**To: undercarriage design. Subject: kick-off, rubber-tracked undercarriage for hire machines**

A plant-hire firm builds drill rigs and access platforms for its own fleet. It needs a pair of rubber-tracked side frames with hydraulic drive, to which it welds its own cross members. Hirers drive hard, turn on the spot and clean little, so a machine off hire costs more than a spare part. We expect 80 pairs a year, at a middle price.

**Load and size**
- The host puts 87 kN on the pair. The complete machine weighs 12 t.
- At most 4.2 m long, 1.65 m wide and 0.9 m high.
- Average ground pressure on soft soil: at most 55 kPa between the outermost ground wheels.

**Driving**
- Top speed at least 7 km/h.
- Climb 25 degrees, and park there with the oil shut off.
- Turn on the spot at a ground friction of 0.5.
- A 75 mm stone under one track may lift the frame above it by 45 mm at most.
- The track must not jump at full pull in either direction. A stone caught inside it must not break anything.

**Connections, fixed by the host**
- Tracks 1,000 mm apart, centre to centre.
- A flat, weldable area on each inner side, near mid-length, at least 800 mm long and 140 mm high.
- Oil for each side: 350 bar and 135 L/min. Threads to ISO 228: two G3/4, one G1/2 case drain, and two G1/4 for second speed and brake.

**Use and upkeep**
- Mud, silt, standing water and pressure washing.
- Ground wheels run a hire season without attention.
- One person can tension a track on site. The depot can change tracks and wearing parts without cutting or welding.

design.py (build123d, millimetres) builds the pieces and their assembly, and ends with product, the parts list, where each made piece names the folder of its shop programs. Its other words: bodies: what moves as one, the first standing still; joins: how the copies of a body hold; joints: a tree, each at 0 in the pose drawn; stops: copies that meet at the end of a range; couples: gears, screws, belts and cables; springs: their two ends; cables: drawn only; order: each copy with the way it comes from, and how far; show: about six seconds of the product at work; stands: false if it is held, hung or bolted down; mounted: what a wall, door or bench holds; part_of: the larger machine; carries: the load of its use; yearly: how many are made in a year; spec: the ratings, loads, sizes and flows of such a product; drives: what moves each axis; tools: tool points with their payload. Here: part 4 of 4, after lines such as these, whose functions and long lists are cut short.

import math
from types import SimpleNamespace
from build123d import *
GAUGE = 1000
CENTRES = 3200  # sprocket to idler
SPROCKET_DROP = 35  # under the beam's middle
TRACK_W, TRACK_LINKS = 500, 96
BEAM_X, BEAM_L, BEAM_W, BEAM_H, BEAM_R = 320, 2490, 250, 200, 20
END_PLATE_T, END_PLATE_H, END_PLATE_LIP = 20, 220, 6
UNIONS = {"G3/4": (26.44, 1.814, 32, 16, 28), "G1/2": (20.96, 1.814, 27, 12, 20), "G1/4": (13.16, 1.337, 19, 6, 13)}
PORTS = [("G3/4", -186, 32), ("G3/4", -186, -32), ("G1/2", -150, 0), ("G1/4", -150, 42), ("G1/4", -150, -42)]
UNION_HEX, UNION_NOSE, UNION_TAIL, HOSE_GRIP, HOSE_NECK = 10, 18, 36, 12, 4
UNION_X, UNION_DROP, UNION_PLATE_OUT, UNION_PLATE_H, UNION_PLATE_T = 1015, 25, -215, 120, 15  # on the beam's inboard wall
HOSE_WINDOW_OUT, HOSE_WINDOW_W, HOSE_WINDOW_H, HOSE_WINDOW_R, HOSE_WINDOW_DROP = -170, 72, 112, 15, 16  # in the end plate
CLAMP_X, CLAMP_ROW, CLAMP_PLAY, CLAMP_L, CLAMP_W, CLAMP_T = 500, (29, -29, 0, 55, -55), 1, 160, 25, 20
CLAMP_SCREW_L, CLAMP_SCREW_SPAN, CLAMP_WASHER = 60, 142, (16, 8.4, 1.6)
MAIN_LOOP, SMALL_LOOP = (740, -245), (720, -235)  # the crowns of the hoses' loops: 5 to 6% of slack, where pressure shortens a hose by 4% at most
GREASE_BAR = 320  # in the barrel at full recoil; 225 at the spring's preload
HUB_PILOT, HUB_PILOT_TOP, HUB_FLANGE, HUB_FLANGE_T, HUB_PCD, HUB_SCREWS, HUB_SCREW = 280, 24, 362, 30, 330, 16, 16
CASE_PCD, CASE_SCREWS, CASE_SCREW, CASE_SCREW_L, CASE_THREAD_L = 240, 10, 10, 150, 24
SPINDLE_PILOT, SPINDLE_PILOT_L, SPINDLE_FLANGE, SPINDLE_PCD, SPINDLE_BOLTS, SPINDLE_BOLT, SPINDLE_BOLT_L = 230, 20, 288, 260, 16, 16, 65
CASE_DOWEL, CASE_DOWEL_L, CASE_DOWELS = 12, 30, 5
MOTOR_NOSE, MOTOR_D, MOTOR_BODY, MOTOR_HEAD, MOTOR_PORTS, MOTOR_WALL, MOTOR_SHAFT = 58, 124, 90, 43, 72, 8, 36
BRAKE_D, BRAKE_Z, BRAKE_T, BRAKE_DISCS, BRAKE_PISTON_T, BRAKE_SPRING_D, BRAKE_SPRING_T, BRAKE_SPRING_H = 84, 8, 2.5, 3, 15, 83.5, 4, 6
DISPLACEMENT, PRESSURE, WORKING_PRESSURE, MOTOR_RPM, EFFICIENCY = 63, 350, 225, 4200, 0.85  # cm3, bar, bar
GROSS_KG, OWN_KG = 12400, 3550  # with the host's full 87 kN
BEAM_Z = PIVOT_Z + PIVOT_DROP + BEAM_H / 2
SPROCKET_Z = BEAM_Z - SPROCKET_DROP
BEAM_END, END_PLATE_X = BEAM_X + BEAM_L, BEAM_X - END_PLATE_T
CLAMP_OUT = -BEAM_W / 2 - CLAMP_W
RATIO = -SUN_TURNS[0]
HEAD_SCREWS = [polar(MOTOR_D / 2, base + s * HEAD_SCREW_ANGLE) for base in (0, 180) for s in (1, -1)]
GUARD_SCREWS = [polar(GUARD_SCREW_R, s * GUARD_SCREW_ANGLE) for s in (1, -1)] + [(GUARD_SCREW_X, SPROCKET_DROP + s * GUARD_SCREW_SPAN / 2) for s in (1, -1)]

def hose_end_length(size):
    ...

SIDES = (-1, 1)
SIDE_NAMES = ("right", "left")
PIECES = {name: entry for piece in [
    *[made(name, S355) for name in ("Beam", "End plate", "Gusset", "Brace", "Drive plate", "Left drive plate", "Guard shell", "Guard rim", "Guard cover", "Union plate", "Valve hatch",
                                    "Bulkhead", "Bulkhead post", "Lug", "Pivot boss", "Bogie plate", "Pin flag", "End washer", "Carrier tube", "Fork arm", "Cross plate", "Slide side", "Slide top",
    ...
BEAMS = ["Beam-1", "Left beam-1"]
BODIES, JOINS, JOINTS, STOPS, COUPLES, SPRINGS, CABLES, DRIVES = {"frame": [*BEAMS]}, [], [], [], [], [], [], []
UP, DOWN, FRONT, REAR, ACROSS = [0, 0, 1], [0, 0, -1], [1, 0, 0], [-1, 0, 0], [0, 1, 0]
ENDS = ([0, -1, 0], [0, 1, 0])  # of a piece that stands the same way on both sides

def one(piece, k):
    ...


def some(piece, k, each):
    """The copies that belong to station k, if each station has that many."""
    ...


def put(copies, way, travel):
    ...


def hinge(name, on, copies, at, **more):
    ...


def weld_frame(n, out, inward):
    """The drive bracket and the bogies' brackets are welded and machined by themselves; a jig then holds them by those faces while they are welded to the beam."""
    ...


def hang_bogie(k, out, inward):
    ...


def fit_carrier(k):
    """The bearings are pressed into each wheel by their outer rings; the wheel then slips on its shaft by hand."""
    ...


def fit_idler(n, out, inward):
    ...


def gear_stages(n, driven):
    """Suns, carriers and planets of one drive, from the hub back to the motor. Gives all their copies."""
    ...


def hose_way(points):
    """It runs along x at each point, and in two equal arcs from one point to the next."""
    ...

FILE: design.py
def fit_hoses(n, inward):
    """Compact spiral hoses (least bend radius 120) from the motor's tails, through the lined window and the clamp, and in a loop to the unions. The row next to the beam is screwed on first."""
    side, halves = SIDES[n], some("Hose clamp", n, 2)
    for (size, reach, up), row in zip(PORTS, CLAMP_ROW):
        end, crown = UNION_HEX + UNION_NOSE - HOSE_GRIP + hose_end_length(size), MAIN_LOOP if size == "G3/4" else SMALL_LOOP
        points = [(MOTOR_PORTS + end, reach, up - SPROCKET_DROP), (END_PLATE_X + END_PLATE_T / 2, reach, up - HOSE_WINDOW_DROP), (CLAMP_X, CLAMP_OUT, row), (*crown, row),
                  (UNION_X - end, reach, up - UNION_DROP)]
        CABLES.append({"d": UNIONS[size][4], "finish": "black rubber", "through": hose_way([[x, side * (GAUGE / 2 + out), BEAM_Z + z] for x, out, z in points])})
    steps = [put(halves[0], inward, 20)]
    for line, each in (("Drain", 1), ("Pilot", 2), ("Main", 2)):
        steps += [put(some(f"{line} union", n, each), REAR, UNION_TAIL + 5), put(some(f"{line} hose end", n, each), FRONT, HOSE_GRIP + 5),
                  put(some(f"{line} hose end", len(SIDES) + n, each), REAR, HOSE_GRIP + 5)]
    return steps + [put(halves[1], inward, 20), put(some("Clamp washer", n, 2), inward, 10), put(some("Clamp screw", n, 2), inward, CLAMP_SCREW_L + 5)]


def fit_drive(n, out, inward):
    def parts(*pieces, each=1):
        return [copy for piece in pieces for copy in some(piece, n, each)]

    word, driven = SIDE_NAMES[n], f"{SIDE_NAMES[n]} sprocket"
    faces, torics = parts("Face seal ring", "Standing seal ring"), parts("Face seal toric", each=2)
    housing = [*parts("Hub", "Ring gear", "Gear cover", "Wear shim", "Cover ring", "Hub ring"), *parts("Main bearing cup", "Oil plug", each=2), faces[0], torics[0],
               *parts("Ring dowel", each=CASE_DOWELS), *parts("Cover screw", each=CASE_SCREWS)]
    standing = [*parts("Spindle", "Ring nut", "Nut lock screw", "Motor ring", "Motor case", "Valve block", "Valve plate", "Swash plate", "Speed piston", "Brake piston", "Brake spring"),
                *parts("Main bearing cone", "Motor screw", each=2), faces[1], torics[1], *parts("Brake plate", each=BRAKE_DISCS), *parts("Valve block screw", each=len(HEAD_SCREWS))]
    rotor, sprocket, screws = parts("Motor rotor") + parts("Brake disc", each=BRAKE_DISCS), parts("Sprocket"), parts("Sprocket screw", each=HUB_SCREWS)
    hinge(driven, "frame", housing + sprocket + screws, (0, SIDES[n] * GAUGE / 2, SPROCKET_Z))
    gears = gear_stages(n, driven)
    BODIES[f"{word} motor"] += rotor
    # Torque is that of the full displacement, and gives each track a pull of 37 kN, 58 at most; top speed, on 135 L/min, is that of the second speed
    per_bar = DISPLACEMENT / (20 * math.pi) * RATIO * EFFICIENCY
    DRIVES.append({"joint": driven, "by": parts("Motor case", "Motor rotor"), "rated": round(per_bar * WORKING_PRESSURE, -2), "peak": round(per_bar * PRESSURE, -2),
                   "speed": round(6 * MOTOR_RPM / RATIO), "brake": True})
    return [put(standing + housing + gears + rotor, out, 160), put(parts("Spindle bolt", each=SPINDLE_BOLTS), inward, SPINDLE_BOLT_L + 5), *fit_hoses(n, inward), put(sprocket, out, 225), put(screws, out, 60),
            put(parts("Guard cover"), inward, 10), put(parts("Guard screw", each=len(GUARD_SCREWS)), inward, 20)]


def side_frame(n):
    out, inward = ENDS[n], ENDS[1 - n]
    bogies = [step for k in range(4 * n, 4 * n + 4) for step in hang_bogie(k, out, inward)]
    carriers = [step for k in (2 * n, 2 * n + 1) for step in fit_carrier(k)]
    steps = [*weld_frame(n, out, inward), *bogies, *carriers, *fit_idler(n, out, inward), *fit_drive(n, out, inward), {"put": [one("Track", n)], "in_place": "wound"}]
    return [{"group": f"{SIDE_NAMES[n]} side", "steps": steps}, put(f"@{SIDE_NAMES[n]} side", out, TRACK_W)]


ORDER = side_frame(0) + side_frame(1)


def sprockets(right, left=None):
    return {"right sprocket": right, "left sprocket": right if left is None else left}


product = {
    "name": "Rubber-tracked undercarriage with pivoting bogies",
    "yearly": 80,
    "pieces": PIECES,
    "bodies": BODIES,
    "joins": JOINS,
    "joints": JOINTS,
    "stops": STOPS,
    "couples": COUPLES,
    "springs": SPRINGS,
    "drives": DRIVES,
    # The host's cross members are welded to the beams' inboard walls
    "tools": [{"on": BEAMS[n], "at": [CENTRES / 2, side * (GAUGE - BEAM_W) / 2, BEAM_Z], "payload_kg": (GROSS_KG - OWN_KG) / len(SIDES)} for n, side in enumerate(SIDES)],
    # Supply, all from the host through the five unions on each beam; there is nothing electric:
    #   lines A and B, 350 bar, 135 L/min: G3/4 hoses to the valve block and on to the motor;
    #   case drain, 3 bar: G1/2 hose;  second speed, 30 bar: G1/4 hose to the spool that feeds the speed piston;
    #   brake, released at 25 to 35 bar: G1/4 hose. The host's stop cuts A and B and vents this line, and the spring clamps the pack.
    "cables": CABLES,
    "order": ORDER,
    "stands": False,
    "mounted": BEAMS,
    "part_of": "tracked carrier, whose cross members join the two beams",
    "carries": [{"on": BEAMS, "newtons": round((GROSS_KG - OWN_KG) * 9.81, -3)}],
    "show": [
        {"move": sprockets(360), "seconds": 1.4, "steady": True},
        {"move": sprockets(540) | {"right bogie 4": -9, "right recoil": -35}, "seconds": 0.7, "steady": True},
        {"move": sprockets(720) | {"right bogie 4": 0, "right bogie 3": -12, "right recoil": 0}, "seconds": 0.7, "steady": True},
        {"move": sprockets(900) | {"right bogie 3": 12, "right bogie 2": -12}, "seconds": 0.7, "steady": True},
        {"move": sprockets(1080) | {"right bogie 3": 0, "right bogie 2": 12}, "seconds": 0.7, "steady": True},
        {"move": sprockets(1260) | {"right bogie 2": 0, "right bogie 1": 9}, "seconds": 0.7, "steady": True},
        {"move": sprockets(1620, 900) | {"right bogie 1": 0}, "seconds": 1.6},
    ],
    "spec": {
        "grams": 1000 * OWN_KG,  # an estimate
        "mates": [["Main union-1", "G3/4"], ["Drain union-1", "G1/2"], ["Pilot union-1", "G1/4"]],
        "loads": [{"joint": drive["joint"], "newton_metres": drive["peak"]} for drive in DRIVES] + [{"in": "Barrel-1", "bar": GREASE_BAR}],
    },
}
